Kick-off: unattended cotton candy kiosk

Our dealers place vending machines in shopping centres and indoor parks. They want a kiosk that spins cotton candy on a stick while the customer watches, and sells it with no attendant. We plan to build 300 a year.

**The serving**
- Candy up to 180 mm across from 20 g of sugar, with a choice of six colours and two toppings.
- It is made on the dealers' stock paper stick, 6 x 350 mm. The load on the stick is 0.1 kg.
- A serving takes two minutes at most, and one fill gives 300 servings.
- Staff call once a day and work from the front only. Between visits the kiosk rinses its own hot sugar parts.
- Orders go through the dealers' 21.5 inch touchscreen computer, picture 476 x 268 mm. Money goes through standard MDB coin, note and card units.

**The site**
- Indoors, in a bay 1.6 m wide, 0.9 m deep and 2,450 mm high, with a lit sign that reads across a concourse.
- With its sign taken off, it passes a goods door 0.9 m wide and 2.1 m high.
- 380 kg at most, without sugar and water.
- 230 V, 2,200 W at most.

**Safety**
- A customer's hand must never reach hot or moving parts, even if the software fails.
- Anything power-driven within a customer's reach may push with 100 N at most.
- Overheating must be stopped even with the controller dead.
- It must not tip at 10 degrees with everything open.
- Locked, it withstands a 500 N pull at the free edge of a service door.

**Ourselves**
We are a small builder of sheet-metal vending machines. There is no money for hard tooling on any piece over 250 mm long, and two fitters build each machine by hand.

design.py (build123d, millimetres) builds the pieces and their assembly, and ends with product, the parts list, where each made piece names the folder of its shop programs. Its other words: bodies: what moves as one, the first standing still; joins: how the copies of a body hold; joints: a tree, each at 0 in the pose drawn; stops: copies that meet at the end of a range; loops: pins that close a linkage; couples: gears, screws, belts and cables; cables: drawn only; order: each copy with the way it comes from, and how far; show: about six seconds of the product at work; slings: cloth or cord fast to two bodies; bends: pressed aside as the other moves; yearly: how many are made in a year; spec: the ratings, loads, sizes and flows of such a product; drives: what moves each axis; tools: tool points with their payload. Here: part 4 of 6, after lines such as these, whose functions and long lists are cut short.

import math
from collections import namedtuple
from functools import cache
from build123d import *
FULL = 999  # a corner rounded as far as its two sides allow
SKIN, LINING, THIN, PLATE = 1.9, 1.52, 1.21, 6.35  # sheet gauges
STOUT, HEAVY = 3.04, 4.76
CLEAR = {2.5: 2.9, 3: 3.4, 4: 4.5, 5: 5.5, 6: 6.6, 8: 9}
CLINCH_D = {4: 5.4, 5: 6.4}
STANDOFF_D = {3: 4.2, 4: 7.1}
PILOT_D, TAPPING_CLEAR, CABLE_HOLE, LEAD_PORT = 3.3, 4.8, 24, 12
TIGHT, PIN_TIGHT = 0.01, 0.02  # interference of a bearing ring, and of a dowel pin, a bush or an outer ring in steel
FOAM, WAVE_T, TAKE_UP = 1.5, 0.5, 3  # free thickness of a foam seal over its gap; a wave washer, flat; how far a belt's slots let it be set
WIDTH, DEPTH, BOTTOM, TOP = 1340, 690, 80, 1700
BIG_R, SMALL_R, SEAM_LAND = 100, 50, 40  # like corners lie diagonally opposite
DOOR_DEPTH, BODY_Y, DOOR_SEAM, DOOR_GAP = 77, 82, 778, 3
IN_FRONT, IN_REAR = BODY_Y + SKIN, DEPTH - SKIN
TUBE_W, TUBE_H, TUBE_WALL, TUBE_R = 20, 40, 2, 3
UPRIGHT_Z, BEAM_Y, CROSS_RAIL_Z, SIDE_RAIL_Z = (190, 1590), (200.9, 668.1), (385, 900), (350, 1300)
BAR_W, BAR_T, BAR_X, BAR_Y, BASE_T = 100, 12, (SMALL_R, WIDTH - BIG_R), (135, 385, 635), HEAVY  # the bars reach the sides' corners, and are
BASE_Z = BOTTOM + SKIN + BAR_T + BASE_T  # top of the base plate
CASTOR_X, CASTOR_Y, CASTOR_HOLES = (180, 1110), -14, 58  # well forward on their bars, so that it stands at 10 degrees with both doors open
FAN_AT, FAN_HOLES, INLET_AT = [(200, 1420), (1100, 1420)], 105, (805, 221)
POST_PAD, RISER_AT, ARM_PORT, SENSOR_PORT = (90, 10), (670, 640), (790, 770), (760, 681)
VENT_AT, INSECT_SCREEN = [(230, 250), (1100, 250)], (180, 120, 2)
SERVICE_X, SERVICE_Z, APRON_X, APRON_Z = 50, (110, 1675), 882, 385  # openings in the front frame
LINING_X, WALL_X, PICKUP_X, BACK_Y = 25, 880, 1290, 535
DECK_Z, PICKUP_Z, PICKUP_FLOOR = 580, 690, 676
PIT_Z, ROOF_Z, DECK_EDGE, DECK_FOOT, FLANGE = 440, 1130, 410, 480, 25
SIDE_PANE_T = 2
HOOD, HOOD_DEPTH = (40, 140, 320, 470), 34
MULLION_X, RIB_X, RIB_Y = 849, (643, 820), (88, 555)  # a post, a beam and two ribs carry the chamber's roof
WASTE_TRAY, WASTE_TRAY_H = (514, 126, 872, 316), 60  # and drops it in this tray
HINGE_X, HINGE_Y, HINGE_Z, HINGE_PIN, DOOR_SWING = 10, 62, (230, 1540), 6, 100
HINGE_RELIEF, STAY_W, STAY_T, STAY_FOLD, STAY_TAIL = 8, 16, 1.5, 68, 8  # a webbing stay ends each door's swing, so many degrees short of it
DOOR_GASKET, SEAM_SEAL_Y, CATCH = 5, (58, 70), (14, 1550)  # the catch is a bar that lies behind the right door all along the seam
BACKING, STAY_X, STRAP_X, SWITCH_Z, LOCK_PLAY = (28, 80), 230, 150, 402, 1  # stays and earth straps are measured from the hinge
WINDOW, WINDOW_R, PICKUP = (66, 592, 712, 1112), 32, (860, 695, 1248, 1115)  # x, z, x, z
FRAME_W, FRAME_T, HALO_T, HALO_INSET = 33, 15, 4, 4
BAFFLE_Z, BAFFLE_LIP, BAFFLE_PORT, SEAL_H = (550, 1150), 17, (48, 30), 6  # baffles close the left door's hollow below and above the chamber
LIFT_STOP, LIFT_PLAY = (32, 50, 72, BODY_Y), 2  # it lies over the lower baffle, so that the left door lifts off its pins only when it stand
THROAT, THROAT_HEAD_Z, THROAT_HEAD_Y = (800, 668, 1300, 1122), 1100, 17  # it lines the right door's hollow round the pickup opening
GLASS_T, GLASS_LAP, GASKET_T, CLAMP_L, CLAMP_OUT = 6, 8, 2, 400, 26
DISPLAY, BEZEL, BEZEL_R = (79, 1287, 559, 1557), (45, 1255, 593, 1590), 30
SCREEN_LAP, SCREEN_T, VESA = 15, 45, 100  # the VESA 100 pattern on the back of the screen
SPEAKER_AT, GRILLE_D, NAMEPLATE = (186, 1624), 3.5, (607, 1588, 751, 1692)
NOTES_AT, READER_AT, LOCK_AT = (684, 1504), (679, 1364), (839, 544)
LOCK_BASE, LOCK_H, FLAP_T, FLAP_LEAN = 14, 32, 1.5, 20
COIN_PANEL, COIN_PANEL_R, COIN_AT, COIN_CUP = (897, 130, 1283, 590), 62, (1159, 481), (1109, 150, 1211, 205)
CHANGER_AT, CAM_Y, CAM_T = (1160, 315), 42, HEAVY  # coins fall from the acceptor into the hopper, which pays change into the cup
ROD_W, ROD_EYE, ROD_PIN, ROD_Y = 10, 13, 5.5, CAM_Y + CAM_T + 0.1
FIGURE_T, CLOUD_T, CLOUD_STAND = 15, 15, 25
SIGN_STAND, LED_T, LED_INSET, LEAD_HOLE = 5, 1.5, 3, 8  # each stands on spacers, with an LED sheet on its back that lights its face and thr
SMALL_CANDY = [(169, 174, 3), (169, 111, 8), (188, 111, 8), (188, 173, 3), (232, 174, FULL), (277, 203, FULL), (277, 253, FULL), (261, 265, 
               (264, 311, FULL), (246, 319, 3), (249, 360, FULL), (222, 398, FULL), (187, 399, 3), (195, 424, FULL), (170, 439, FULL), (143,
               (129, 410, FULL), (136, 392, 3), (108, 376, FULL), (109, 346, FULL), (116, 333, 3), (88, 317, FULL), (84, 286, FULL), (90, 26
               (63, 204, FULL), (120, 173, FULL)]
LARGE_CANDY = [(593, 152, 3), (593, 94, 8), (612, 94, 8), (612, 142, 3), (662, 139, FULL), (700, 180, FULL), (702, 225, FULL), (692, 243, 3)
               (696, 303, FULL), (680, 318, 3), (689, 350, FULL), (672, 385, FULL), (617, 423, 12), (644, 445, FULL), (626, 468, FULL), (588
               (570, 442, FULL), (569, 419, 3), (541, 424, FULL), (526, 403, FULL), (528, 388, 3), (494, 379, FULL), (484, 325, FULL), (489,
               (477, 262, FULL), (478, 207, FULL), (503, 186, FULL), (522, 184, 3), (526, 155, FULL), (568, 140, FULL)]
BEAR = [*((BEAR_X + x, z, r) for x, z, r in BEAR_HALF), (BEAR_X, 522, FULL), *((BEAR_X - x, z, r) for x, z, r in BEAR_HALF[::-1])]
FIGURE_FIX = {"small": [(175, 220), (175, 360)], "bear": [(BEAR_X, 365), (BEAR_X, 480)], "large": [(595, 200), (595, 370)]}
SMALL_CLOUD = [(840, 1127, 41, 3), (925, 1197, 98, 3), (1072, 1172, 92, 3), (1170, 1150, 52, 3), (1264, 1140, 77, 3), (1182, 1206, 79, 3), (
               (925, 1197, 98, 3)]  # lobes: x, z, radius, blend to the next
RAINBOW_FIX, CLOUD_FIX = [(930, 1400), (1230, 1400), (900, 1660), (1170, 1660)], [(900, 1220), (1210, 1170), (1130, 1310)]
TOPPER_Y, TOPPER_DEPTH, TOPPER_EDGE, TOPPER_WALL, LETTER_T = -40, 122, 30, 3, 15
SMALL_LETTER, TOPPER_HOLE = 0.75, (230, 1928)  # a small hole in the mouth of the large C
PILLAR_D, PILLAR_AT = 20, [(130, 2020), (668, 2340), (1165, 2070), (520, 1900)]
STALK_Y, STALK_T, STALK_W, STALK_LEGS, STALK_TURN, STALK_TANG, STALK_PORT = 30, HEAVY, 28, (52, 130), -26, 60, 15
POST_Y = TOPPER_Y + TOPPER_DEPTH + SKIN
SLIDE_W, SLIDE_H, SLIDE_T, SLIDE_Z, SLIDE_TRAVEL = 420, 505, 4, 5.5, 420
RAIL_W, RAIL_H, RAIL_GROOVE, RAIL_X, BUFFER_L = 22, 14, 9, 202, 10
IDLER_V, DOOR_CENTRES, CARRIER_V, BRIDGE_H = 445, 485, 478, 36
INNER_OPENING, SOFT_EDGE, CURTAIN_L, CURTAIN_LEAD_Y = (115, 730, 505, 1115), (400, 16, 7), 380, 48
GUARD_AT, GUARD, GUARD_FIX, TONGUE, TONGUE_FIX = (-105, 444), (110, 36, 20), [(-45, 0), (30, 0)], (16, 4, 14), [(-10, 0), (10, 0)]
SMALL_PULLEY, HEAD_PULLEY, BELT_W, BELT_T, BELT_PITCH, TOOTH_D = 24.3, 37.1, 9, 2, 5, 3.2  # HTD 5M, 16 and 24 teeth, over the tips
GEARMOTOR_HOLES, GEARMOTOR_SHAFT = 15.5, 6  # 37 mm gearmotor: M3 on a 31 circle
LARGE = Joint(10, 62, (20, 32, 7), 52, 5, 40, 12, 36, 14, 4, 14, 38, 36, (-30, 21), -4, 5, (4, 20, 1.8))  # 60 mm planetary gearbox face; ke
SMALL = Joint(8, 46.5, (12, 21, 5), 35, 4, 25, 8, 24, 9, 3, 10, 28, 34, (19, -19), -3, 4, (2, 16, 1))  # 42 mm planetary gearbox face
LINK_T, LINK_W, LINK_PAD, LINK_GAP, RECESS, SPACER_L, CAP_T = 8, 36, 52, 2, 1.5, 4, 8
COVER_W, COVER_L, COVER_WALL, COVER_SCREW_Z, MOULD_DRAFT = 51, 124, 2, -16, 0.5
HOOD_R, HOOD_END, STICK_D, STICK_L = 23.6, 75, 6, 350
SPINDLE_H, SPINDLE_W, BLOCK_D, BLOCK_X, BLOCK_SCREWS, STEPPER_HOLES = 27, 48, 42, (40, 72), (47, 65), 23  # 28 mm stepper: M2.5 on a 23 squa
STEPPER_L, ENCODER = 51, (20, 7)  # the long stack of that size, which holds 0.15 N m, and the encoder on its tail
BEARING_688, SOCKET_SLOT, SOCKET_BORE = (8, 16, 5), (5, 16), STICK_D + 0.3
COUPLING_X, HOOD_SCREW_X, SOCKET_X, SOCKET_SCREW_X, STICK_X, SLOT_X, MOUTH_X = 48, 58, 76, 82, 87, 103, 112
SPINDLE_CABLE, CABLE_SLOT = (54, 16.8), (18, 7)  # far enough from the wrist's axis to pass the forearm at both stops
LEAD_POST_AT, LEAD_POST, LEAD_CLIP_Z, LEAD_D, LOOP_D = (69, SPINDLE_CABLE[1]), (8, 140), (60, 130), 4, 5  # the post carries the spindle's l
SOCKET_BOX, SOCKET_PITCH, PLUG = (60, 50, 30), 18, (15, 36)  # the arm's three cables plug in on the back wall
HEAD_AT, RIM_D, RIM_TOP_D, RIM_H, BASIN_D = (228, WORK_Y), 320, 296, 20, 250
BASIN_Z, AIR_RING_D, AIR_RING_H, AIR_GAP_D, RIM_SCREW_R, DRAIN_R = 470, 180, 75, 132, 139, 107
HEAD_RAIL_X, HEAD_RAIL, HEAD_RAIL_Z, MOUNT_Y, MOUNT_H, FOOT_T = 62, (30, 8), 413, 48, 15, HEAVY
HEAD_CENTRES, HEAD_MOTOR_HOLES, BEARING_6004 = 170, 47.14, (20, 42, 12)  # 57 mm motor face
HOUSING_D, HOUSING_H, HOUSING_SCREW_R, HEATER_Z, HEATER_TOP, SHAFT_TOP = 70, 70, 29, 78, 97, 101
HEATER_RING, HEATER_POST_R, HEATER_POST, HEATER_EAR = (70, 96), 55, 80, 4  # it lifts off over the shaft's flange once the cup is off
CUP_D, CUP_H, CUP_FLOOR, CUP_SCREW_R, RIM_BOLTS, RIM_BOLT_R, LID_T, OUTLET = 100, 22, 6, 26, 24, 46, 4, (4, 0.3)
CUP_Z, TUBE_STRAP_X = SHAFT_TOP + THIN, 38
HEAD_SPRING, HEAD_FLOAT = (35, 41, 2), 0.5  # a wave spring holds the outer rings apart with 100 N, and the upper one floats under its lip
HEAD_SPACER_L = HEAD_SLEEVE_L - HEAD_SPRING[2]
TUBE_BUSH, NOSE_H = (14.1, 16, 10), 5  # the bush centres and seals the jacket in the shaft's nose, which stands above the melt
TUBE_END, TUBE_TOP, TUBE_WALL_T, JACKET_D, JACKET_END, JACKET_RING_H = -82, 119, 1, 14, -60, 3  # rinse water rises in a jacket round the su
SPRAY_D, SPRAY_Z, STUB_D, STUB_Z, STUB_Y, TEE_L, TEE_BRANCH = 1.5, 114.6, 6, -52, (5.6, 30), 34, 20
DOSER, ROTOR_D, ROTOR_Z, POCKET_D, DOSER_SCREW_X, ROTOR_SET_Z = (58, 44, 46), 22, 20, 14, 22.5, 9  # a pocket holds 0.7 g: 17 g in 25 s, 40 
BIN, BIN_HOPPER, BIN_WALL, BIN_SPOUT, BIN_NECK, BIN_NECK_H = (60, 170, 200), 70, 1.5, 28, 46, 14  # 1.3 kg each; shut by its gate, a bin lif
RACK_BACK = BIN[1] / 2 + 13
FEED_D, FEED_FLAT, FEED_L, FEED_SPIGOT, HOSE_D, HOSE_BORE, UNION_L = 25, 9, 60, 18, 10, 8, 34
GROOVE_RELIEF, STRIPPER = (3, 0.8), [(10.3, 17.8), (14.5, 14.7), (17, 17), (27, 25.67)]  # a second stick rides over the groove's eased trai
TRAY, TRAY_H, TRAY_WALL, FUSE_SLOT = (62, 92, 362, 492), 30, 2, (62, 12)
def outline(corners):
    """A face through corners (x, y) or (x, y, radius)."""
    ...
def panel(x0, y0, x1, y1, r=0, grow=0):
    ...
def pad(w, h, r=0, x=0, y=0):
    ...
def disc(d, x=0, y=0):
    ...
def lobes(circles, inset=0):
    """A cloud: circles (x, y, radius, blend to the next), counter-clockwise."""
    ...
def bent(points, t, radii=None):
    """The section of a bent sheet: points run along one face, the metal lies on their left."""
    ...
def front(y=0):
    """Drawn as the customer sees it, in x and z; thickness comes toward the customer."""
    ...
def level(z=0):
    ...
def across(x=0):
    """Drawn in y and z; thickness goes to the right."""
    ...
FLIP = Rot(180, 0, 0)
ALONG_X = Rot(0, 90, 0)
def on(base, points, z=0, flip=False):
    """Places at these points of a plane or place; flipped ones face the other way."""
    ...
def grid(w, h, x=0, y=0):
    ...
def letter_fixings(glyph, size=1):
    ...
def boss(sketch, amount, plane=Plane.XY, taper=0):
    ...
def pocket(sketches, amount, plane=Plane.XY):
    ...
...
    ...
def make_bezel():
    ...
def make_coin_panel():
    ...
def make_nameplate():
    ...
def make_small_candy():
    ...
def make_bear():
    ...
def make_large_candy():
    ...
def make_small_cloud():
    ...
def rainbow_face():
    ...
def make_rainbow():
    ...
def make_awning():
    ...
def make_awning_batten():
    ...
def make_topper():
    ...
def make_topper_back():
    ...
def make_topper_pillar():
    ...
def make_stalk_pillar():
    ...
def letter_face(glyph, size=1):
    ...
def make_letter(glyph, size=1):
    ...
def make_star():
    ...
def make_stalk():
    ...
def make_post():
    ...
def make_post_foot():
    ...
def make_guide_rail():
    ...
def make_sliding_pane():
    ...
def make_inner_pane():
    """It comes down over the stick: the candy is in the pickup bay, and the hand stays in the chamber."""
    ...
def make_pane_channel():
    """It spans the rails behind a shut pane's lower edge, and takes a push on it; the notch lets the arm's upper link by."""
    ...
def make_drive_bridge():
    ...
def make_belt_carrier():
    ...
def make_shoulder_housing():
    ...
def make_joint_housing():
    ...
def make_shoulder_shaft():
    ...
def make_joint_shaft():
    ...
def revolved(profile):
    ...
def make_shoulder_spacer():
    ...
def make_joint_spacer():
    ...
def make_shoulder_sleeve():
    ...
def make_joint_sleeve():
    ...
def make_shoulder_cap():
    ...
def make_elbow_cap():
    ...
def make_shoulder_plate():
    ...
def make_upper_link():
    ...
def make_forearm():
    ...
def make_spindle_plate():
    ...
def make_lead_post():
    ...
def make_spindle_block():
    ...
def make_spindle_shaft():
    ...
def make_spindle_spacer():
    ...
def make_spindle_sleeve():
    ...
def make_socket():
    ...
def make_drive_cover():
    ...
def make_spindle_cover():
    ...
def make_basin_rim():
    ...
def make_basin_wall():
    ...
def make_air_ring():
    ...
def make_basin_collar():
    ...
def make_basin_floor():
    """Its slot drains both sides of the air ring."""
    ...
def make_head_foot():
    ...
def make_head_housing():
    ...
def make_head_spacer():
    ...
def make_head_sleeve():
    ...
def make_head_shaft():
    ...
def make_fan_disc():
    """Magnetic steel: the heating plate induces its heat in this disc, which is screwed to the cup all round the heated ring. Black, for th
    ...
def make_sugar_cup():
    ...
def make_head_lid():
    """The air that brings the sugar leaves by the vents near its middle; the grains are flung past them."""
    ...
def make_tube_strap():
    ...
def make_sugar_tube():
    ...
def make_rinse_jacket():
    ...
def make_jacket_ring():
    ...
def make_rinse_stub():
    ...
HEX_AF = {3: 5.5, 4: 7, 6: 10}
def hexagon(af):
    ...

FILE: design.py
@cache
def make_fastener(size):
    kind, numbers = size.split()
    d, length = (*map(float, numbers.lstrip("M").split("x")), 0)[:2]
    shank = [(0, -length), (0.38 * d, -length), (d / 2, 0.12 * d - length), (d / 2, 0)]
    with BuildPart() as part:
        if kind == "ISO4762":
            r = {2.5: 2.25, 3: 2.75, 4: 3.5, 5: 4.25, 6: 5, 8: 6.5}[d]
            turned([*shank, (r, 0), (r, 0.9 * d), (r - 0.1 * d, d), (0, d)])
            pocket(hexagon(0.78 * d), -0.55 * d, level(d))
        elif kind == "ISO7380":
            r = 5.25 if d == 6 else 0.95 * d
            turned([*shank, (r, 0), (r, 0.55 * d, 0.47 * d), (0, 0.55 * d)])
            pocket(hexagon(0.62 * d), -0.3 * d, level(0.55 * d))
        elif kind == "TAPPING":
            turned([(0, -length), (0.1 * d, -length), (d / 2, 0.8 * d - length), (d / 2, 0), (0.95 * d, 0), (0.95 * d, 0.83 * d, 0.4 * d), (0, 0.83 * d)])
            pocket([pad(d, 0.22 * d), pad(0.22 * d, d)], -0.35 * d, level(0.83 * d))
        elif kind == "ISO4017":
            turned([*shank, (0, 0)])
            boss(hexagon(HEX_AF[d]), 0.67 * d)
        elif kind == "DIN923":
            turned([*shank, (ROD_PIN / 2, 0), (ROD_PIN / 2, length), (4.25, length), (4.25, length + 2.4, 0.5), (0, length + 2.4)])
            pocket(pad(9, 1), -1.2, level(length + 2.4))
        elif kind == "HEADED":
            turned([*shank, (0.75 * d, 0), (0.75 * d, d / 3, 0.5), (0, d / 3)])
        elif kind == "ISO4026":
            turned([*shank, (0, 0)])
            pocket(hexagon(d / 2), -0.5 * d)
        elif kind in ("ISO4032", "ISO10511", "DIN6923"):
            boss(hexagon(HEX_AF[d]), 0.8 * d + 0.4 * (d > 5) + 1.4 * (kind == "DIN6923"))
            if kind == "DIN6923":
                boss(disc(2.4 * d), 0.2 * d)
            if kind == "ISO10511":
                boss(disc(0.9 * HEX_AF[d]), d + 1)
            pocket(disc(d), 2 * d)
        elif kind == "DIN466":
            turned([(d / 2, 0), (d, 0), (d, 1.3 * d), (2 * d, 1.3 * d), (2 * d, 2.3 * d), (d / 2, 2.3 * d)])
        elif kind == "CLINCH":
            turned([(d / 2, -0.9), (CLINCH_D[d] / 2, -0.9), (CLINCH_D[d] / 2, 0), (0.4 * d + 2.35, 0), (0.4 * d + 2.35, 2), (d / 2, 2)])
        elif kind == "STANDOFF":
            turned([(d / 2, 0), (STANDOFF_D[d] / 2, 0), (STANDOFF_D[d] / 2, length), (d / 2, length)])
        elif kind == "NYLON":
            turned([(3.2, 0), (6, 0), (6, WASHER_T), (3.2, WASHER_T)])
        elif kind == "DIN137":  # a wave washer, drawn pressed flat
            turned([(0.54 * d, 0), (d + 0.5, 0), (d + 0.5, WAVE_T), (0.54 * d, WAVE_T)])
        elif kind == "ORING":
            Torus((d + length) / 2, length / 2)
        else:  # studs, pins and magnets
            edge = d / 10 if kind != "MAGNET" else 0.2
            foot = [(d / 2, 0)] if kind == "STUD" else [(d / 2 - edge, 0), (d / 2, edge)]
            turned([(0, 0), *foot, (d / 2, length - edge), (d / 2 - edge, length), (0, length)])
    return part.part


def fitted(name):
    size, places = FASTENERS[name]
    return [place * make_fastener(size) for place in places]


@cache
def make_ring(inner, outer, width, edge=0.0):
    a, b = inner / 2, outer / 2
    return revolved([(a + edge, 0), (b - edge, 0), (b, edge), (b, width - edge), (b - edge, width), (a + edge, width), (a, width - edge), (a, edge)] if edge else
                    [(a, 0), (b, 0), (b, width), (a, width)])


def make_inner_ring(bearing):
    bore, outside, width = bearing
    return make_ring(bore, bore + 0.32 * (outside - bore), width, 0.3)


def make_outer_ring(bearing):
    bore, outside, width = bearing
    return make_ring(bore + 0.32 * (outside - bore) + 0.1, outside, width, 0.3)


def make_output(d, length, flat=0.5, flat_from=5):
    """The turning part of a motor, from the motor's face."""
    with BuildPart() as shaft:
        turned([(0, -8), (d / 2, -8), (d / 2, length - 0.4), (d / 2 - 0.4, length), (0, length)])
        pocket(panel(-d, d / 2 - flat, d, d), length, level(flat_from))
    return shaft.part


def make_keyed_output(joint, length):
    """A gearbox's shaft, with the parallel key that it comes with."""
    r, (width, key_l, depth) = joint.shaft / 2, joint.key
    with BuildPart() as shaft:
        turned([(0, -8), (r, -8), (r, length - 0.4), (r - 0.4, length), (0, length)])
        boss(pad(width - 0.02, key_l, FULL, 0, 4 + key_l / 2), r + depth - 0.2, across())
    return shaft.part


def motor_face(pilot, pilot_h, shaft, fixings, screw, depth):
    boss(disc(pilot), pilot_h)
    pocket(disc(shaft + 0.1), 20, level(-8.1))
    pocket([disc(screw, *p) for p in fixings], -depth)


def stepper_section(size):
    a, b = size / 2, size / 2 - size / 9
    return outline([(b, -a), (a, -b), (a, b), (b, a), (-b, a), (-a, b), (-a, -b), (-b, -a)])


def make_geared_stepper(joint, size, gearbox, motor, tail):
    with BuildPart() as case:
        boss(disc(max(size, joint.circle + 7)), -gearbox)
        boss(stepper_section(size), -motor, level(-gearbox))
        boss(disc(size - 4), -tail, level(-gearbox - motor))
        motor_face(joint.pilot, 2, joint.shaft, gearbox_holes(joint), joint.screw, 12)
    return case.part


def make_spindle_motor():
    with BuildPart() as case:
        boss(stepper_section(28), -STEPPER_L)
        boss(disc(ENCODER[0]), -ENCODER[1], level(-STEPPER_L))
        motor_face(22, 2, 5, grid(STEPPER_HOLES, STEPPER_HOLES), 2.5, 4)
    return case.part


@cache
def make_gearmotor():
    with BuildPart() as case:
        turned([(0, 0), (18.5, 0), (18.5, -26), (17, -26), (17, -62, 2), (0, -62)])
        motor_face(12, 4, GEARMOTOR_SHAFT, GEARMOTOR_FIX, 3, 6)
    return case.part


def make_head_motor():
    with BuildPart() as case:
        boss(pad(57, 57, 5), -10)
        boss(disc(56), -95)
        motor_face(38.1, 1.5, 8, grid(HEAD_MOTOR_HOLES, HEAD_MOTOR_HOLES), 4, 10)
    return case.part


@cache
def make_pulley(d, bore, hub, start, collar=0):  # its teeth are drawn as a plain drum
    """A flanged HTD 5M pulley; its hub ends at z = start + 7."""
    r, rim, z = d / 2, d / 2 + 3, start + 7
    foot = [(bore / 2, 0), (collar / 2, 0), (collar / 2, start)] if collar else [(bore / 2, start)]
    with BuildPart() as pulley:
        turned([*foot, (hub / 2, start), (hub / 2, z), (rim, z), (rim, z + 1.5), (r, z + 1.5), (r, z + 11.5), (rim, z + 11.5), (rim, z + 13), (bore / 2, z + 13)])
        holes([radial(Location(), start + 3.5, hub / 2, 90)], 4, hub / 2)
    return pulley.part


def make_idler_wheel():  # its teeth are drawn as a plain drum
    r = SMALL_PULLEY / 2
    return revolved([(4.05, 12.9), (r + 3, 12.9), (r + 3, 14.4), (r, 14.4), (r, 24.4), (r + 3, 24.4), (r + 3, 25.9), (4.05, 25.9)])


def make_idler_axle():
    return revolved([(0, 11), (6, 11), (6, 12.8), (4, 12.8), (4, 26), (8, 26), (8, BRIDGE_H), (6, BRIDGE_H), (6, BRIDGE_H + 1.5), (3, BRIDGE_H + 1.5), (3, BRIDGE_H + 11), (0, BRIDGE_H + 11)])


def make_belt(d, centres):  # a toothed belt, drawn as its plain back
    with BuildPart() as belt:
        boss(pad(d + 2 * BELT_T, centres + d + 2 * BELT_T, FULL, 0, centres / 2), BELT_W)
        pocket(pad(d, centres + d, FULL, 0, centres / 2), BELT_W)
    return belt.part


@cache
def make_block(w, d, h, r=0):
    with BuildPart() as block:
        boss(pad(w, d, r), h)
    return block.part


@cache
def make_unit(length, width, height, hole=TAPPING_CLEAR, knob=None):
    """A boxed unit with two mounting lugs; knob: the diameter and height of what stands on it."""
    with BuildPart() as unit:
        boss(pad(length + 28, min(width, 20), 3), 2)
        boss(pad(length, width, 3), height)
        if knob:
            boss(disc(knob[0]), knob[1], level(height))
        pocket([disc(hole, x) for x in (-length / 2 - 7, length / 2 + 7)], 2)
    return unit.part


def make_inlet():
    with BuildPart() as inlet:
        add(make_unit(44, 34, 6))
        boss(pad(33, 27, 2), -45)
        pocket(pad(28, 20, 3), -16, level(6))
    return inlet.part


def make_grommet(hole, grip=LINING, lip=1):
    r, bore = hole / 2, hole / 2 - min(3, hole / 4)
    return revolved([(bore, -1.5), (r + lip, -1.5), (r + lip, 0), (r, 0), (r, grip), (r + lip, grip), (r + lip, grip + 1.5), (bore, grip + 1.5)])


def make_spindle_grommet():
    length, width = CABLE_SLOT
    with BuildPart() as grommet:
        boss(pad(length, width, FULL), LINK_T)
        for z in (-1.5, LINK_T):
            boss(pad(length + 2, width + 2, FULL), 1.5, level(z))
        pocket(pad(length - 2.4, width - 2.4, FULL), LINK_T + 3, level(-1.5))
    return grommet.part


def make_seal(x0, x1, z, face):  # drawn as fitted, squeezed by a quarter or more
    """A foam strip from a door's baffle or throat to the face at this y."""
    with BuildPart() as seal:
        boss(panel(x0, DOOR_DEPTH, x1, face), SEAL_H, level(z))
    return seal.part


def stay_section():
    """Hanging in the shut door; between its eyes it is as long as its studs are apart when the door stands open."""
    (x, _, z), (_, y, _), frame, roof = STAY_STUDS[0].position, STAY_STUDS[2].position, BODY_Y - STAY_T, TOP - SKIN
    opened = Vector(x - HINGE_X, y - HINGE_Y, roof - z).rotate(Axis.Z, -DOOR_SWING) - Vector(x - HINGE_X, BODY_Y - HINGE_Y)
    r = (frame - STAY_FOLD) / 2
    low = (z + roof + STAY_FOLD - y + math.pi * r - opened.length) / 2 - r
    return bent([(frame, z + STAY_TAIL), (frame, low), (STAY_FOLD, low), (STAY_FOLD, roof), (y - STAY_TAIL, roof)], STAY_T, [r, r, 2])


def make_door_stay():  # its eyelets are drawn as plain holes
    with BuildPart() as stay:
        boss(stay_section(), STAY_W, across(-STAY_W / 2))
        holes([Pos(-HINGE_X - STAY_X, 0) * stud for stud in STAY_STUDS[::2]], CLEAR[4], 4, -4)
    return stay.part


def make_guard_lock():  # its bolt is undrawn
    with BuildPart() as lock:
        boss(pad(*GUARD[:2], 3), -GUARD[2])
        pocket(panel(-TONGUE[0] / 2 - 1, -6, TONGUE[0] / 2 + 1, GUARD[1]), 9, level(-GUARD[2]))
        pocket([disc(4, *p) for p in GUARD_FIX], -12)
    return lock.part


def make_guard_tongue():
    (width, thickness, height), tip = TONGUE, GUARD_AT[1] - CARRIER_V - 3
    with BuildPart() as tongue:
        boss(pad(34, 14, 2), height)
        boss(panel(-width / 2, tip, width / 2, 0, 4), -thickness, level(height))
        pocket([disc(8, 0, tip + 10), *(disc(4, *p) for p in TONGUE_FIX)], height)
    return tongue.part


def make_arm_sockets():  # the three plugs are drawn with it
    with BuildPart() as box:
        add(make_unit(*SOCKET_BOX))
        boss(disc(CABLE_HOLE - 0.4), -8)
        for k in (-1, 0, 1):
            boss(disc(PLUG[0], k * SOCKET_PITCH, SOCKET_BOX[2] / 2), -PLUG[1], front(SOCKET_BOX[1] / 2))
    return box.part


def make_cable_grip():
    """It lines a drive cover's nipple and is drawn tight on the cable."""
    foot, top = COVER_L - COVER_WALL, COVER_L + 8
    return revolved([(LOOP_D / 2, foot - 1), (4.6, foot - 1), (4.6, foot), (3.75, foot), (3.57, top), (5, top), (3.5, top + 8), (LOOP_D / 2, top + 8)])


def make_lead_clip():
    gap = (LEAD_POST[0] + LEAD_D) / 2 + 1
    with BuildPart() as clip:
        boss(pad(gap + LEAD_POST[0] + 1, LEAD_POST[0] + 3, FULL, 1 - gap / 2), 6)
        pocket([disc(LEAD_POST[0]), disc(LEAD_D, -gap)], 6)
    return clip.part


def make_soft_edge(length=SOFT_EDGE[0]):
    height, thickness = SOFT_EDGE[1:]
    with BuildPart() as edge:
        boss(pad(height, thickness, 2, 0, SLIDE_T / 2), length, across(-length / 2))
        pocket(panel(0, 0, height, SLIDE_T), length, across(-length / 2))
    return edge.part


def make_stripper():  # its bristles and backing are drawn as one wedge
    with BuildPart() as brush:
        boss(outline(STRIPPER), STICK_L, level(-STICK_L / 2))
    return brush.part

def make_led_sheet(face, fixings):
    """Cut to the outline of the piece that it lights, and round its spacers."""
    cut = offset(face, -LED_INSET).face()
    with BuildPart() as sheet:
        boss(cut, -LED_T)
        pocket([disc(14, *p) for p in fixings], -LED_T)
    return sheet.part


@cache
def make_letter_light(glyph, size=1):
    return make_led_sheet(letter_face(glyph, size), letter_fixings(glyph, size))


def make_filter_mat():
    with BuildPart() as mat:
        boss(panel(*HOOD, 2, -5), HOOD_DEPTH - LINING)
        pocket([disc(STANDOFF_D[4], *p) for p in HOOD_FIX], HOOD_DEPTH)
    return mat.part


def make_castor():
    with BuildPart() as castor:
        boss(pad(73, 73, 6), -4)
        turned([(0, -4), (30, -4), (30, -14), (22, -50), (8, -50), (8, -68), (24, -70), (24, -BOTTOM), (0, -BOTTOM)])
        boss(disc(50, 44, 28 - BOTTOM), 24, across(-12))
        boss(outline([(10, -14), (32, -14), (52, 28 - BOTTOM), (36, 20 - BOTTOM), (10, -48)]), 32, across(-16))
        pocket([disc(7, *p) for p in grid(CASTOR_HOLES, CASTOR_HOLES)], -4)
    return castor.part


def make_fan():
    with BuildPart() as fan:
        boss(pad(120, 120, 6), 38)
        pocket([disc(114), *(disc(4, *p) for p in grid(FAN_HOLES, FAN_HOLES))], 38)
        boss(disc(45), 34)
        for angle in range(0, 180, 45):
            boss(Rot(0, 0, angle) * pad(116, 6), 4)
    return fan.part


def make_heater():
    with BuildPart() as heater:
        boss(disc(HEATER_RING[1]), HEATER_TOP - HEATER_Z, level(HEATER_Z))
        for x, y in HEATER_FIX:
            boss(Pos(x, y) * Rot(0, 0, math.degrees(math.atan2(y, x))) * pad(24, 12, FULL, -6), HEATER_EAR, level(HEATER_POST))
        pocket([disc(HEATER_RING[0]), *(disc(6, *p) for p in EYE_AT), *(disc(CLEAR[4], *p) for p in HEATER_FIX)], HEATER_TOP)
    return heater.part


def make_heater_post():
    with BuildPart() as post:
        boss(hexagon(8), HEATER_POST)
        holes([Pos(0, 0, HEATER_POST), FLIP], 4, 12)
    return post.part


def make_thermometer():
    return revolved([(0, -FOOT_T), (4, -FOOT_T), (4, 0), (7, 0), (7, HOUSING_H), (3, HOUSING_H), (3, HOUSING_H - 2), (0, HOUSING_H - 2)])


def make_rubber_mount():
    return revolved([(0, -8), (3, -8), (3, 0), (10, 0), (10, MOUNT_H), (3, MOUNT_H), (3, MOUNT_H + 14), (0, MOUNT_H + 14)])


def make_nozzle():
    with BuildPart() as nozzle:
        turned([(1, -FOOT_T), (3, -FOOT_T), (3, 0), (4, 0), (4, 40), (2, 44), (1, 44)])
        boss(hexagon(10), 5)
        pocket(disc(2), 5)
    return nozzle.part


def make_union():
    """It takes a tube up to z = 0, and a hose at its far end."""
    a, b, half = HOSE_D / 2, HOSE_BORE / 2, UNION_L / 2
    return revolved([(a, -half), (7, -half), (7, 3 - half), (9, 3 - half), (9, half - 3), (7, half - 3), (7, half), (b, half), (b, 0), (a, 0)])


def make_flush_tee():  # its two check valves are undrawn
    """It takes the stub up to z = 0, water at its far end and air at its branch."""
    with BuildPart() as tee:
        turned([(STUB_D / 2, -12), (6, -12), (6, TEE_L - 12), (2, TEE_L - 12), (2, 0), (STUB_D / 2, 0)])
        boss(disc(10, 0, 8), 3 - TEE_BRANCH, front(3))
    return tee.part


def make_tray(edges, height):
    with BuildPart() as tray:
        boss(panel(*edges, 15), height)
        pocket(panel(*edges, 15 - TRAY_WALL, -TRAY_WALL), height, level(TRAY_WALL))
    return tray.part


def make_drain_funnel():
    return revolved([(6.4, -18), (7, -18), (7, SKIN), (10, SKIN), (10, 8), (35, 40), (35, 48), (34.4, 48), (34.4, 40), (6.4, 5)])


def make_tank(w, d, h):
    with BuildPart() as tank:
        boss(pad(w, d, 20), h)
        fillet(tank.faces().sort_by(Axis.Z)[-1].edges(), 15)
        boss(disc(50, 0, 45 - d / 2), h + 18)
        pocket(pad(w - 4, d - 4, 18), h - 12, level(2))
    return tank.part


def make_bin_cap():
    r = BIN_NECK / 2 + 0.3
    return revolved([(0, BIN_NECK_H), (r, BIN_NECK_H), (r, 4), (r + 2, 4), (r + 2, BIN_NECK_H + 2, 1.5), (0, BIN_NECK_H + 2)])


def make_hoop_strip(outer, inner, height):
    with BuildPart() as strip:
        boss(outer, height)
        pocket(inner, height)
    return strip.part


def make_viewing_pane():
    with BuildPart() as glass:
        boss(panel(*GLASS_EDGE, WINDOW_R + GLASS_LAP), GLASS_T)
    return glass.part


def make_touchscreen():
    with BuildPart() as screen:
        boss(pad(DISPLAY[2] - DISPLAY[0] + 2 * SCREEN_LAP, DISPLAY[3] - DISPLAY[1] + 2 * SCREEN_LAP, 3), SCREEN_T)
        holes(on(level(SCREEN_T), grid(VESA, VESA)), 4, 8)
    return screen.part


def make_note_acceptor():
    with BuildPart() as unit:
        boss(pad(122, 152, 2), 6)
        boss(pad(86, 108, 2), -150)
        boss(pad(84, 106, 4), 14)
        pocket([pad(76, 28, 3, 0, 34), pad(76, 36, 3, 0, -30)], -0.6, level(14))
        boss(pad(80, 20, 4, 0, 6), 30)
        for x in (-38, 38):
            boss(pad(4, 30, 1.5, x, 6), 30)  # cheeks of the note's throat
        pocket(pad(70, 3, 0, 0, 6), 30)
        pocket([disc(4, *p) for p in NOTES_FIX], 5)
    return unit.part


def make_card_reader():
    with BuildPart() as unit:
        boss(outline([(-54, 0), (54, 0), (54, 42, 5), (-42, 42, 8), (-54, 24, 5)]), 86, across(-43))
        pocket(pad(52, 64, 3, -5, 10), -0.6, level(42))
        pocket(pad(24, 26, 1, -12, 24), -1.2, level(42))  # display
        pocket([disc(4, -5, 48), *(disc(2.5, x, 45) for x in (-22, -14, 4, 12))], -0.8, level(42))  # lens and lamps
        for k in (-1, 0, 1):
            boss(disc(7, 17 * k - 5, -6), 1, level(41.4))  # keys
        pocket([pad(2, 108, 0, 30), pad(56, 2, 0, -5, -48)], -18, level(42))  # slots for stripe and chip
        pocket([disc(4, *p) for p in READER_FIX], 8)
    return unit.part


def make_coin_acceptor():
    with BuildPart() as unit:
        boss(pad(66, 126, 5), 7)
        boss(pad(46, 98, 3), -115)
        boss(disc(42, 0, 32), 12)
        boss(pad(38, 16, 3, 0, -4), 20)
        boss(pad(36, 30, 6, 0, -36), 14)
        pocket([pad(3, 30, 0, 8, 32), pad(4, 24, 0, 0, -36)], 14, level(2))
        pocket([disc(4, *p) for p in COIN_FIX], 6.5)
        for p in COIN_FIX:
            turned([(0, 7), (3.5, 7), (3.5, 8.5, 1.2), (0, 8.5)], Plane(Pos(*p)))  # bolt heads
    return unit.part


def make_lock_body():
    """A chromed base, and on it a handle with three facets."""
    with BuildPart() as lock:
        boss(pad(38, 92, 2), LOCK_BASE)
        boss(outline([(-40, LOCK_BASE), (40, LOCK_BASE), (40, LOCK_H - 5, 1.5), (14, LOCK_H), (-14, LOCK_H), (-40, LOCK_H - 5, 1.5)]), 30, across(-15))
        boss(disc(22), -38)
        pocket(disc(21), -1.5, level(LOCK_H))
        pocket(disc(16.1), 80, level(-40))
        pocket([disc(4, *p) for p in LOCK_FIX], LOCK_BASE - 2)
    return lock.part


def make_lock_core():
    with BuildPart() as core:
        boss(disc(16), LOCK_H + CAM_Y, level(-CAM_Y))
        boss(pad(7, 7, 0.5), 0.2 - CAM_T, level(-CAM_Y))
        pocket(disc(5), 13, level(-CAM_Y - CAM_T))
        pocket(pad(1.6, 8), -10, level(LOCK_H))
    return core.part


def make_coin_flap():
    """It hangs in the coin cup's mouth, leaning in, and gives way to a finger."""
    (left, low, right, high), foot = COIN_CUP, 0.5 - FRAME_T
    with BuildPart() as flap:
        boss(bent([(foot + 12, high), (foot, high), (foot + FLAP_LEAN, low + 3)], FLAP_T, [0.5]), right - left - 6, across(left + 3))
    return flap.part


def make_rod(d, length):
    return revolved([(0, 0), (d / 2, 0), (d / 2, length), (0, length)])


def copies(piece, places):
    return [place * piece for place in places]


def bearing_places(joint, places):
    return [place * Pos(0, 0, z) for place in places for z in seats(joint)[:2]]


def gearbox(joint, place):
    return place * Pos(0, 0, seats(joint)[2])


SPINDLE_BEARINGS = on(SPINDLE, [(0, 0)], BLOCK_X[1] - 8) + on(SPINDLE, [(0, 0)], BLOCK_X[1] - 18)
HEAD_BEARINGS = [HEAD * Pos(0, 0, HOUSING_H - 4 - BEARING_6004[2]), HEAD]
BUFFERS = [s * Pos(x * (RAIL_X + RAIL_GROOVE / 2), v, SLIDE_Z - 0.4) for s in SLIDES for v in (-BUFFER_L / 2, SLIDE_H + SLIDE_TRAVEL + BUFFER_L / 2) for x in (1, -1)]
LIMITS = [s * Pos(CARRIER_MAGNET[0], CARRIER_V + CARRIER_MAGNET[1] + v, BRIDGE_H) * FLIP for s in SLIDES for v in (-3, SLIDE_TRAVEL - 3)]

if __name__ == "__main__":
    assembly = Compound(children=[
        *copies(make_side(), [Location(), TURNED_OVER]),  # Side
        make_floor(),  # Floor-1
        make_roof(),  # Roof-1
        make_rear_panel(),  # Rear panel-1
        make_front_frame(),  # Front frame-1
        *copies(make_upright(), UPRIGHTS),  # Upright
        *copies(make_roof_beam(), [Pos(BIG_R + SEAM_LAND, y, TOP - SKIN - TUBE_W / 2) * ALONG_X for y in BEAM_Y]),  # Roof beam
        *copies(make_cross_rail(), [across(SKIN + TUBE_W).location * Pos(IN_REAR - TUBE_W / 2, z) for z in CROSS_RAIL_Z]),  # Cross rail
        *copies(make_side_rail(), on(front(IN_REAR - TUBE_H), [(x, z) for x in (SKIN + TUBE_W / 2, WIDTH - SKIN - TUBE_W / 2) for z in SIDE_RAIL_Z])),  # Side rail
        MULLION * make_mullion(),  # Mullion-1
        Pos(LINING_X, IN_FRONT + 3.2 + TUBE_H / 2, ROOF_Z - TUBE_W / 2) * ALONG_X * make_chamber_beam(),  # Chamber beam-1
        *copies(make_chamber_rib(), on(front(RIB_Y[1]), [(x, ROOF_Z + LINING + TUBE_H / 2) for x in RIB_X])),  # Chamber rib
        *copies(make_base_bar(), [Pos(0, y, BOTTOM + SKIN) for y in BAR_Y]),  # Base bar
        Pos(WIDTH / 2, POST_FOOT_Y, TOP - SKIN - POST_PAD[1]) * make_post_pad(),  # Post pad-1
        make_base_plate(),  # Base plate-1
        make_chamber_roof(),  # Chamber roof-1
        make_pickup_roof(),  # Pickup roof-1
        make_back_wall(),  # Back wall-1
        make_left_lining(),  # Left lining-1
        across(LINING_X).location * make_side_pane(),  # Side pane-1
        across(LINING_X + SIDE_PANE_T).location * make_side_pane_frame(),  # Side pane frame-1
        make_pit(),  # Pit-1
        make_deck(),  # Deck-1
        CLAW * make_stick_claw(),  # Stick claw-1
        Pos(0, 0, PIT_Z) * make_tray(WASTE_TRAY, WASTE_TRAY_H),  # Waste tray-1
        make_arm_step(),  # Arm step-1
        make_pickup_lining(),  # Pickup lining-1
        make_partition(),  # Partition-1
        make_hood(),  # Hood-1
        Pos(0, 0, ROOF_Z - HOOD_DEPTH + LINING) * make_filter_mat(),  # Filter mat-1
        make_shaper_bracket(),  # Shaper bracket-1
        SHAPER * make_shaper_blade(),  # Shaper blade-1
        *copies(make_head_rail(), [Pos(HEAD_AT[0] + x, 0, HEAD_RAIL_Z) for x in (-HEAD_RAIL_X, HEAD_RAIL_X)]),  # Head rail
        DRAIN * make_funnel_holder(),  # Funnel holder-1
        DRAIN * make_drain_funnel(),  # Drain funnel-1
        Pos(0, 0, BASE_Z) * make_tray(TRAY, TRAY_H),  # Tank tray-1
        TANKS[0] * make_tank(140, 350, 225),  # Clean tank-1
        TANKS[1] * make_tank(120, 260, 180),  # Waste tank-1
        *copies(make_castor(), [c * Rot(0, 0, 180 * (k % 2)) for k, c in enumerate(CASTORS)]),  # Castor
        *copies(make_fan(), FANS),  # Fan
        *copies(make_block(*INSECT_SCREEN, 4), on(front(IN_REAR), VENT_AT)),  # Insect screen
        INLET * make_inlet(),  # Mains inlet-1
        *copies(make_unit(100, 50, 24), [SUGAR_PLUGS, DECK_PLUGS]),  # Junction block
        *copies(make_block(70, 36, 20, 2), DOOR_PLUGS),  # Door junction
        *copies(make_unit(30, 16, 18), DOOR_SWITCHES),  # Door switch
        *copies(make_unit(30, 16, 18), SWITCH_MAGNETS),  # Switch magnet
        *copies(make_grommet(2 * CABLE_HOLE), LARGE_GROMMETS),  # Large grommet
        *copies(make_grommet(CABLE_HOLE), WALL_GROMMETS),  # Wall grommet
        *copies(make_grommet(LEAD_HOLE), SMALL_GROMMETS),  # Small grommet
        front(POST_Y + SKIN).location * Pos(*POST_CABLE) * make_grommet(CABLE_HOLE, 2 * SKIN),  # Post grommet-1
        Pos(WIDTH / 2, POST_FOOT_Y, TOP - SKIN - POST_PAD[1]) * make_grommet(CABLE_HOLE, POST_PAD[1] + SKIN + PLATE),  # Roof grommet-1
        HAND * Pos(*SPINDLE_CABLE) * make_spindle_grommet(),  # Spindle grommet-1
        *copies(make_grommet(CABLE_HOLE), [b * Pos(*BAFFLE_PORT, -LINING) for b in BAFFLES]),  # Baffle grommet
        *copies(make_grommet(LEAD_PORT), [d * front(RACK_BACK + LINING).location * Pos(0, ROTOR_Z) for d in DOSERS]),  # Rack grommet
        *copies(make_grommet(LEAD_PORT, SKIN, 0.7), DOOR_GROMMETS),  # Door grommet
        LAMP * make_unit(300, 40, 10),  # Chamber lamp-1
        *copies(make_unit(24, 16, 14), [STICK_SENSOR, CANDY_SENSOR]),  # Optical sensor
        CAMERA * make_unit(36, 36, 16, knob=(16, 10)),  # Camera-1
        HYGROMETER * make_unit(40, 26, 14),  # Humidity sensor-1
        ARM_SOCKETS * make_arm_sockets(),  # Arm socket box-1
        WATER_PUMP * make_unit(90, 50, 55),  # Water pump-1
        AIR_PUMP * make_unit(80, 45, 50),  # Air pump-1
        FILL_PUMP * make_unit(50, 45, 50),  # Fill pump-1
        ATOMISER * make_unit(70, 70, 80, knob=(20, 15)),  # Atomiser-1
        BLOWER * make_unit(130, 120, 60, knob=(70, 40)),  # Sugar blower-1

        *copies(make_hinge_bracket(), [h * hand for h, hand in zip(HINGES, HANDS)]),  # Hinge bracket
        *copies(make_hinge_backing(), BACKINGS),  # Hinge backing
        *copies(make_hinge_lug(), [h * Pos(0, 0, PLATE + WASHER_T) * hand for h, hand in zip(HINGES, HANDS)]),  # Hinge lug
        *copies(make_door_edge(), [Location(), TURNED_OVER]),  # Door edge
        make_left_door(),  # Left door-1
        make_right_door(),  # Right door-1
        front(DOOR_DEPTH + STOUT).location * Pos(DOOR_SEAM - DOOR_GAP / 2 - SKIN + CATCH[0] / 2, (TOP + BOTTOM) / 2) * make_door_catch(),  # Door catch-1
        *copies(make_door_stay(), [Pos(stud.position.X, 0) for stud in STAY_STUDS[:2]]),  # Door stay
        front(BODY_Y).location * make_hoop_strip(cabinet_outline(0), cabinet_outline(DOOR_GASKET), BODY_Y - DOOR_DEPTH),  # Door gasket-1
        Pos(DOOR_SEAM, sum(SEAM_SEAL_Y) / 2, BOTTOM + DOOR_GASKET) * make_block(DOOR_GAP, SEAM_SEAL_Y[1] - SEAM_SEAL_Y[0], TOP - BOTTOM - 2 * DOOR_GASKET),  # Seam seal-1
        *copies(make_door_baffle(), BAFFLES),  # Door baffle
        make_seal(22, DOOR_SEAM - 4, BAFFLE_Z[0] - 12, BODY_Y),  # Deck seal-1
        make_seal(SERVICE_X + 2, DOOR_SEAM - 4, BAFFLE_Z[1] - BAFFLE_LIP, IN_FRONT),  # Roof seal-1
        Pos(0, 0, BAFFLE_Z[0] + LIFT_PLAY) * make_lift_stop(),  # Lift stop-1
        make_pickup_throat(),  # Pickup throat-1
        make_throat_head(),  # Throat head-1
        make_seal(THROAT[0] + 4, THROAT[2] - 4, THROAT[1] - 8, BODY_Y),  # Sill seal-1
        Pos(LOCK_AT[0], 0, LOCK_AT[1]) * make_lock_keeper(),  # Lock keeper-1
        LOCK * make_lock_body(),  # Lock body-1
        LOCK * UNLOCKED * make_lock_core(),  # Lock core-1
        LOCK * UNLOCKED * Pos(0, 0, -CAM_Y - CAM_T) * make_lock_cam(),  # Lock cam-1
        front(ROD_Y + HEAVY).location * make_upper_rod(),  # Upper rod-1
        front(ROD_Y + HEAVY).location * make_lower_rod(),  # Lower rod-1
        *copies(make_rod_guide(), BOLT_GUIDES),  # Rod guide
        *copies(make_rod_keeper(), BOLT_KEEPERS),  # Rod keeper
        make_coin_cup(),  # Coin cup-1
        make_coin_flap(),  # Coin flap-1
        FACE * make_coin_panel(),  # Coin panel-1
        COIN_ACCEPTOR * make_coin_acceptor(),  # Coin acceptor-1
        CHANGER * make_unit(138, 190, 76),  # Coin changer-1
        NOTES * make_note_acceptor(),  # Note acceptor-1
        READER * make_card_reader(),  # Card reader-1
        FACE * make_nameplate(),  # Nameplate-1
        FACE * make_bezel(),  # Bezel-1
        SCREEN * make_touchscreen(),  # Touchscreen-1
        *copies(make_screen_strap(), SCREEN_STRAPS),  # Screen strap
        on(INSIDE, [SPEAKER_AT], flip=True)[0] * revolved([(22, 0), (25, 0), (25, 5), (14, 14), (14, 24), (0, 24), (0, 8)]),  # Speaker-1
        front(SKIN + FOAM * GASKET_T).location * make_hoop_strip(panel(*GLASS_EDGE, WINDOW_R + GLASS_LAP), panel(*WINDOW, WINDOW_R), FOAM * GASKET_T),  # Pane gasket-1
        front(SKIN + GASKET_T + GLASS_T).location * make_viewing_pane(),  # Viewing pane-1
        *copies(make_glass_clamp(), GLASS_CLAMPS),  # Glass clamp
        FACE * make_window_halo(),  # Window halo-1
        FACE * make_hoop_strip(window_edge(HALO_INSET - 2), window_edge(HALO_INSET), HALO_T),  # Window light strip-1
        FACE * Pos(0, 0, HALO_T) * make_window_frame(),  # Window frame-1
        FACE * make_pickup_halo(),  # Pickup halo-1
        FACE * make_hoop_strip(pickup_edge(HALO_INSET - 2), pickup_edge(HALO_INSET), HALO_T),  # Pickup light strip-1
        FACE * Pos(0, 0, HALO_T) * make_pickup_frame(),  # Pickup frame-1
        FACE * make_awning(),  # Awning-1
        FACE * make_awning_batten(),  # Awning batten-1
        FIGURES * make_small_candy(),  # Small candy-1
        FIGURES * make_bear(),  # Bear-1
        FIGURES * make_large_candy(),  # Large candy-1
        CLOUDS * make_rainbow(),  # Rainbow-1
        CLOUDS * make_small_cloud(),  # Small cloud-1
        FIGURES * make_led_sheet(outline(SMALL_CANDY), FIGURE_FIX["small"]),  # Small candy light-1
        FIGURES * make_led_sheet(outline(BEAR), FIGURE_FIX["bear"]),  # Bear light-1
        FIGURES * make_led_sheet(outline(LARGE_CANDY), FIGURE_FIX["large"]),  # Large candy light-1
        CLOUDS * make_led_sheet(rainbow_face(), RAINBOW_FIX),  # Rainbow light-1
        CLOUDS * make_led_sheet(lobes(SMALL_CLOUD), CLOUD_FIX),  # Small cloud light-1
        *copies(make_ring(4.3, 12, CLOUD_STAND), on(FACE, RAINBOW_FIX + CLOUD_FIX)),  # Rainbow spacer
        *copies(make_ring(4.3, 12, SIGN_STAND), on(FACE, FIGURE_SCREWS) + on(SIGN, LETTER_FIX)),  # Sign spacer

        SIGN * Pos(0, 0, -TOPPER_DEPTH) * make_topper(),  # Topper-1
        front(POST_Y).location * make_topper_back(),  # Topper back-1

        *copies(make_topper_pillar(), on(SIGN, PILLAR_AT, -TOPPER_DEPTH)),  # Topper pillar
        *copies(make_stalk_pillar(), [p * Pos(-STALK_TANG, 0, STALK_T) for p in STALK_PLACES]),  # Stalk pillar
        *copies(make_stalk(), STALK_PLACES),  # Stalk
        *copies(make_star(), STAR_PLACES),  # Star
        LETTER_PLACES[0] * make_letter("C", SMALL_LETTER),  # Small C-1
        LETTER_PLACES[1] * make_letter("O"),  # White O-1
        LETTER_PLACES[2] * make_letter("T"),  # Orange T-1
        LETTER_PLACES[3] * make_letter("T"),  # Green T-1
        LETTER_PLACES[4] * make_letter("O"),  # Pink O-1
        LETTER_PLACES[5] * make_letter("N", SMALL_LETTER),  # Small N-1
        LETTER_PLACES[6] * make_letter("C"),  # Large C-1
        LETTER_PLACES[7] * make_letter("A"),  # Large A-1
        LETTER_PLACES[8] * make_letter("N"),  # Large N-1
        LETTER_PLACES[9] * make_letter("D"),  # Large D-1
        LETTER_PLACES[10] * make_letter("Y"),  # Large Y-1
        LETTER_PLACES[0] * make_letter_light("C", SMALL_LETTER),  # Small C light-1
        LETTER_PLACES[1] * make_letter_light("O"),  # White O light-1
        LETTER_PLACES[2] * make_letter_light("T"),  # Orange T light-1
        LETTER_PLACES[3] * make_letter_light("T"),  # Green T light-1
        LETTER_PLACES[4] * make_letter_light("O"),  # Pink O light-1
        LETTER_PLACES[5] * make_letter_light("N", SMALL_LETTER),  # Small N light-1
        LETTER_PLACES[6] * make_letter_light("C"),  # Large C light-1
        LETTER_PLACES[7] * make_letter_light("A"),  # Large A light-1
        LETTER_PLACES[8] * make_letter_light("N"),  # Large N light-1
        LETTER_PLACES[9] * make_letter_light("D"),  # Large D light-1
        LETTER_PLACES[10] * make_letter_light("Y"),  # Large Y light-1
        make_post(),  # Post-1
        make_post_foot(),  # Post foot-1

        *copies(make_guide_rail(), [s * r for s in SLIDES for r in RAILS]),  # Guide rail
        SLIDES[0] * Pos(0, 0, SLIDE_Z) * make_sliding_pane(),  # Pickup pane-1
        SLIDES[1] * Pos(0, 0, SLIDE_Z) * make_inner_pane(),  # Inner pane-1
        SLIDES[0] * Pos(0, 0, SLIDE_Z) * make_soft_edge(),  # Soft edge-1
        *copies(make_soft_edge(INNER_EDGE_L), INNER_EDGES),  # Inner soft edge
        *copies(make_pane_channel(), SLIDES),  # Pane channel
        *copies(make_block(RAIL_GROOVE, BUFFER_L, SLIDE_T + 0.8), BUFFERS),  # Door buffer
        *copies(make_drive_bridge(), [s * b for s in SLIDES for b in BRIDGES]),  # Drive bridge
        *copies(make_belt_carrier(), [s * Pos(0, CARRIER_V, SLIDE_Z + SLIDE_T) for s in SLIDES]),  # Belt carrier
        *copies(make_gearmotor(), DOOR_MOTORS),  # Door motor
        *copies(make_output(GEARMOTOR_SHAFT, 22), DOOR_MOTORS),  # Door motor shaft
        *copies(make_pulley(SMALL_PULLEY, GEARMOTOR_SHAFT, 18, 0), SMALL_PULLEYS),  # Small pulley
        *copies(make_idler_axle(), [s * Pos(0, IDLER_V) for s in SLIDES]),  # Idler axle
        *copies(make_idler_wheel(), [s * Pos(0, IDLER_V) for s in SLIDES]),  # Idler wheel
        *copies(make_belt(SMALL_PULLEY, DOOR_CENTRES), [s * Pos(0, IDLER_V, 14.9) for s in SLIDES]),  # Door belt
        *copies(make_block(14, 18, 7, 1), LIMITS),  # Limit switch
        *copies(make_block(10, CURTAIN_L, 12, 1), CURTAINS),  # Light curtain
        *copies(make_guard_lock(), GUARD_LOCKS),  # Guard lock
        *copies(make_guard_tongue(), TONGUES),  # Guard tongue

        SHOULDER * make_shoulder_plate(),  # Shoulder plate-1
        SHOULDER * make_shoulder_housing(),  # Shoulder housing-1
        SHOULDER_SHAFT * make_shoulder_shaft(),  # Shoulder shaft-1
        SHOULDER * Pos(0, 0, seats(LARGE)[0] - SPACER_L) * make_shoulder_spacer(),  # Shoulder spacer-1
        SHOULDER * Pos(0, 0, seats(LARGE)[0] - SPACER_L) * make_shoulder_sleeve(),  # Shoulder sleeve-1
        *copies(make_outer_ring(LARGE.bearing), bearing_places(LARGE, [SHOULDER])),  # Shoulder bearing
        *copies(make_inner_ring(LARGE.bearing), bearing_places(LARGE, [SHOULDER])),  # Shoulder bearing inner ring
        gearbox(LARGE, SHOULDER) * make_geared_stepper(LARGE, 57, 55, 56, 32),  # Shoulder motor-1
        gearbox(LARGE, SHOULDER_SHAFT) * make_keyed_output(LARGE, 30),  # Shoulder motor shaft-1
        SHOULDER * make_ring(LARGE.head, LARGE.head + 4, LINK_GAP),  # Shoulder seal-1
        UPPER * make_upper_link(),  # Upper link-1
        UPPER * Pos(0, 0, LINK_T) * make_shoulder_cap(),  # Shoulder cap-1
        *copies(make_joint_housing(), SMALL_JOINTS),  # Joint housing
        *copies(make_joint_shaft(), SMALL_SHAFTS),  # Joint shaft
        *copies(make_joint_spacer(), [j * Pos(0, 0, seats(SMALL)[0] - SPACER_L) for j in SMALL_JOINTS]),  # Joint spacer
        *copies(make_joint_sleeve(), [j * Pos(0, 0, seats(SMALL)[0] - SPACER_L) for j in SMALL_JOINTS]),  # Joint sleeve
        *copies(make_outer_ring(SMALL.bearing), bearing_places(SMALL, SMALL_JOINTS)),  # Joint bearing
        *copies(make_inner_ring(SMALL.bearing), bearing_places(SMALL, SMALL_JOINTS)),  # Joint bearing inner ring
        gearbox(SMALL, ELBOW) * make_geared_stepper(SMALL, 42, 36, 33, 32),  # Elbow motor-1
        gearbox(SMALL, SMALL_SHAFTS[0]) * make_keyed_output(SMALL, 24),  # Elbow motor shaft-1
        gearbox(SMALL, WRIST) * make_geared_stepper(SMALL, 42, 36, 23, 32),  # Wrist motor-1
        gearbox(SMALL, SMALL_SHAFTS[1]) * make_keyed_output(SMALL, 24),  # Wrist motor shaft-1
        *copies(make_ring(SMALL.head, SMALL.head + 3, LINK_GAP), SMALL_JOINTS),  # Joint seal
        *copies(make_rod(4, LINK_T), [p * Pos(*j.sensor, -LINK_T) for p, j in ((SHOULDER, LARGE), (ELBOW, SMALL), (WRIST, SMALL))]),  # Home sensor
        *copies(make_drive_cover(), [j * Pos(0, 0, -LINK_T) * FLIP for j in SMALL_JOINTS]),  # Drive cover
        *copies(make_cable_grip(), [j * Pos(0, 0, -LINK_T) * FLIP for j in SMALL_JOINTS]),  # Cable grip
        FOREARM * make_forearm(),  # Forearm-1
        FOREARM * Pos(0, 0, LINK_T) * make_elbow_cap(),  # Elbow cap-1
        HAND * make_spindle_plate(),  # Spindle plate-1
        HAND * Pos(*LEAD_POST_AT) * make_lead_post(),  # Lead post-1
        *copies(make_lead_clip(), [HAND * Pos(*LEAD_POST_AT, -z) for z in LEAD_CLIP_Z]),  # Lead clip
        SPINDLE * make_spindle_block(),  # Spindle block-1
        SPINDLE * make_spindle_shaft(),  # Spindle shaft-1
        SPINDLE * Pos(0, 0, BLOCK_X[1] - 13) * make_spindle_spacer(),  # Spindle spacer-1
        SPINDLE * Pos(0, 0, BLOCK_X[1] - 13) * make_spindle_sleeve(),  # Spindle sleeve-1
        *copies(make_outer_ring(BEARING_688), SPINDLE_BEARINGS),  # Spindle bearing
        *copies(make_inner_ring(BEARING_688), SPINDLE_BEARINGS),  # Spindle bearing inner ring
        SPINDLE * Pos(0, 0, BLOCK_X[0]) * make_spindle_motor(),  # Spindle motor-1
        SPINDLE * Pos(0, 0, BLOCK_X[0]) * make_output(5, 12, flat_from=3),  # Spindle motor shaft-1
        HAND * Pos(0, 0, LINK_T) * make_spindle_cover(),  # Spindle cover-1
        SPINDLE * make_socket(),  # Socket-1
        SPINDLE * Pos(0, 0, STICK_X) * make_ring(4, STICK_D, STICK_L),  # Paper stick-1

        Pos(*HEAD_AT, DECK_Z) * make_basin_rim(),  # Basin rim-1
        Pos(*HEAD_AT, BASIN_Z) * make_basin_wall(),  # Basin wall-1
        Pos(*HEAD_AT, BASIN_Z) * make_basin_floor(),  # Basin floor-1
        Pos(*HEAD_AT, BASIN_Z) * make_air_ring(),  # Air ring-1
        Pos(*HEAD_AT, BASIN_Z) * make_basin_collar(),  # Basin collar-1
        *copies(make_rubber_mount(), on(HEAD, MOUNT_FIX, -FOOT_T - MOUNT_H)),  # Head mount
        HEAD * make_head_foot(),  # Head foot-1
        HEAD * make_head_housing(),  # Head housing-1
        HEAD * Pos(0, 0, BEARING_6004[2]) * make_head_spacer(),  # Head spacer-1
        HEAD * Pos(0, 0, BEARING_6004[2] + HEAD_SPACER_L) * make_ring(*HEAD_SPRING),  # Bearing spring-1
        HEAD * Pos(0, 0, BEARING_6004[2]) * make_head_sleeve(),  # Head sleeve-1
        *copies(make_outer_ring(BEARING_6004), HEAD_BEARINGS),  # Head bearing
        *copies(make_inner_ring(BEARING_6004), HEAD_BEARINGS),  # Head bearing inner ring
        HEAD * make_head_shaft(),  # Head shaft-1
        HEAD * Pos(0, 0, NOSE_Z - TUBE_BUSH[2]) * make_ring(TUBE_BUSH[0], TUBE_BUSH[1] + PIN_TIGHT, TUBE_BUSH[2], 0.3),  # Tube bush-1
        *copies(make_heater_post(), on(HEAD, HEATER_FIX)),  # Heater post
        HEAD * make_heater(),  # Heating plate-1
        HEAD * Pos(0, 0, SHAFT_TOP) * make_fan_disc(),  # Fan disc-1
        HEAD * Pos(0, 0, CUP_Z) * make_sugar_cup(),  # Sugar cup-1
        HEAD * Pos(0, 0, CUP_Z + CUP_H) * make_head_lid(),  # Head lid-1
        HEAD * make_tube_strap(),  # Tube strap-1
        HEAD * make_sugar_tube(),  # Sugar tube-1
        HEAD * make_rinse_jacket(),  # Rinse jacket-1
        *copies(make_jacket_ring(), [HEAD * Pos(0, 0, z) for z in (JACKET_END, TUBE_TOP - JACKET_RING_H)]),  # Jacket ring
        HEAD * STUB * make_rinse_stub(),  # Rinse stub-1
        HEAD_MOTOR * make_head_motor(),  # Head motor-1
        HEAD_MOTOR * make_output(8, 26),  # Head motor shaft-1
        HEAD_PULLEYS[0] * make_pulley(HEAD_PULLEY, 20, 34, 6, 26),  # Head pulley-1
        HEAD_PULLEYS[1] * make_pulley(HEAD_PULLEY, 8, 22, 6),  # Motor pulley-1
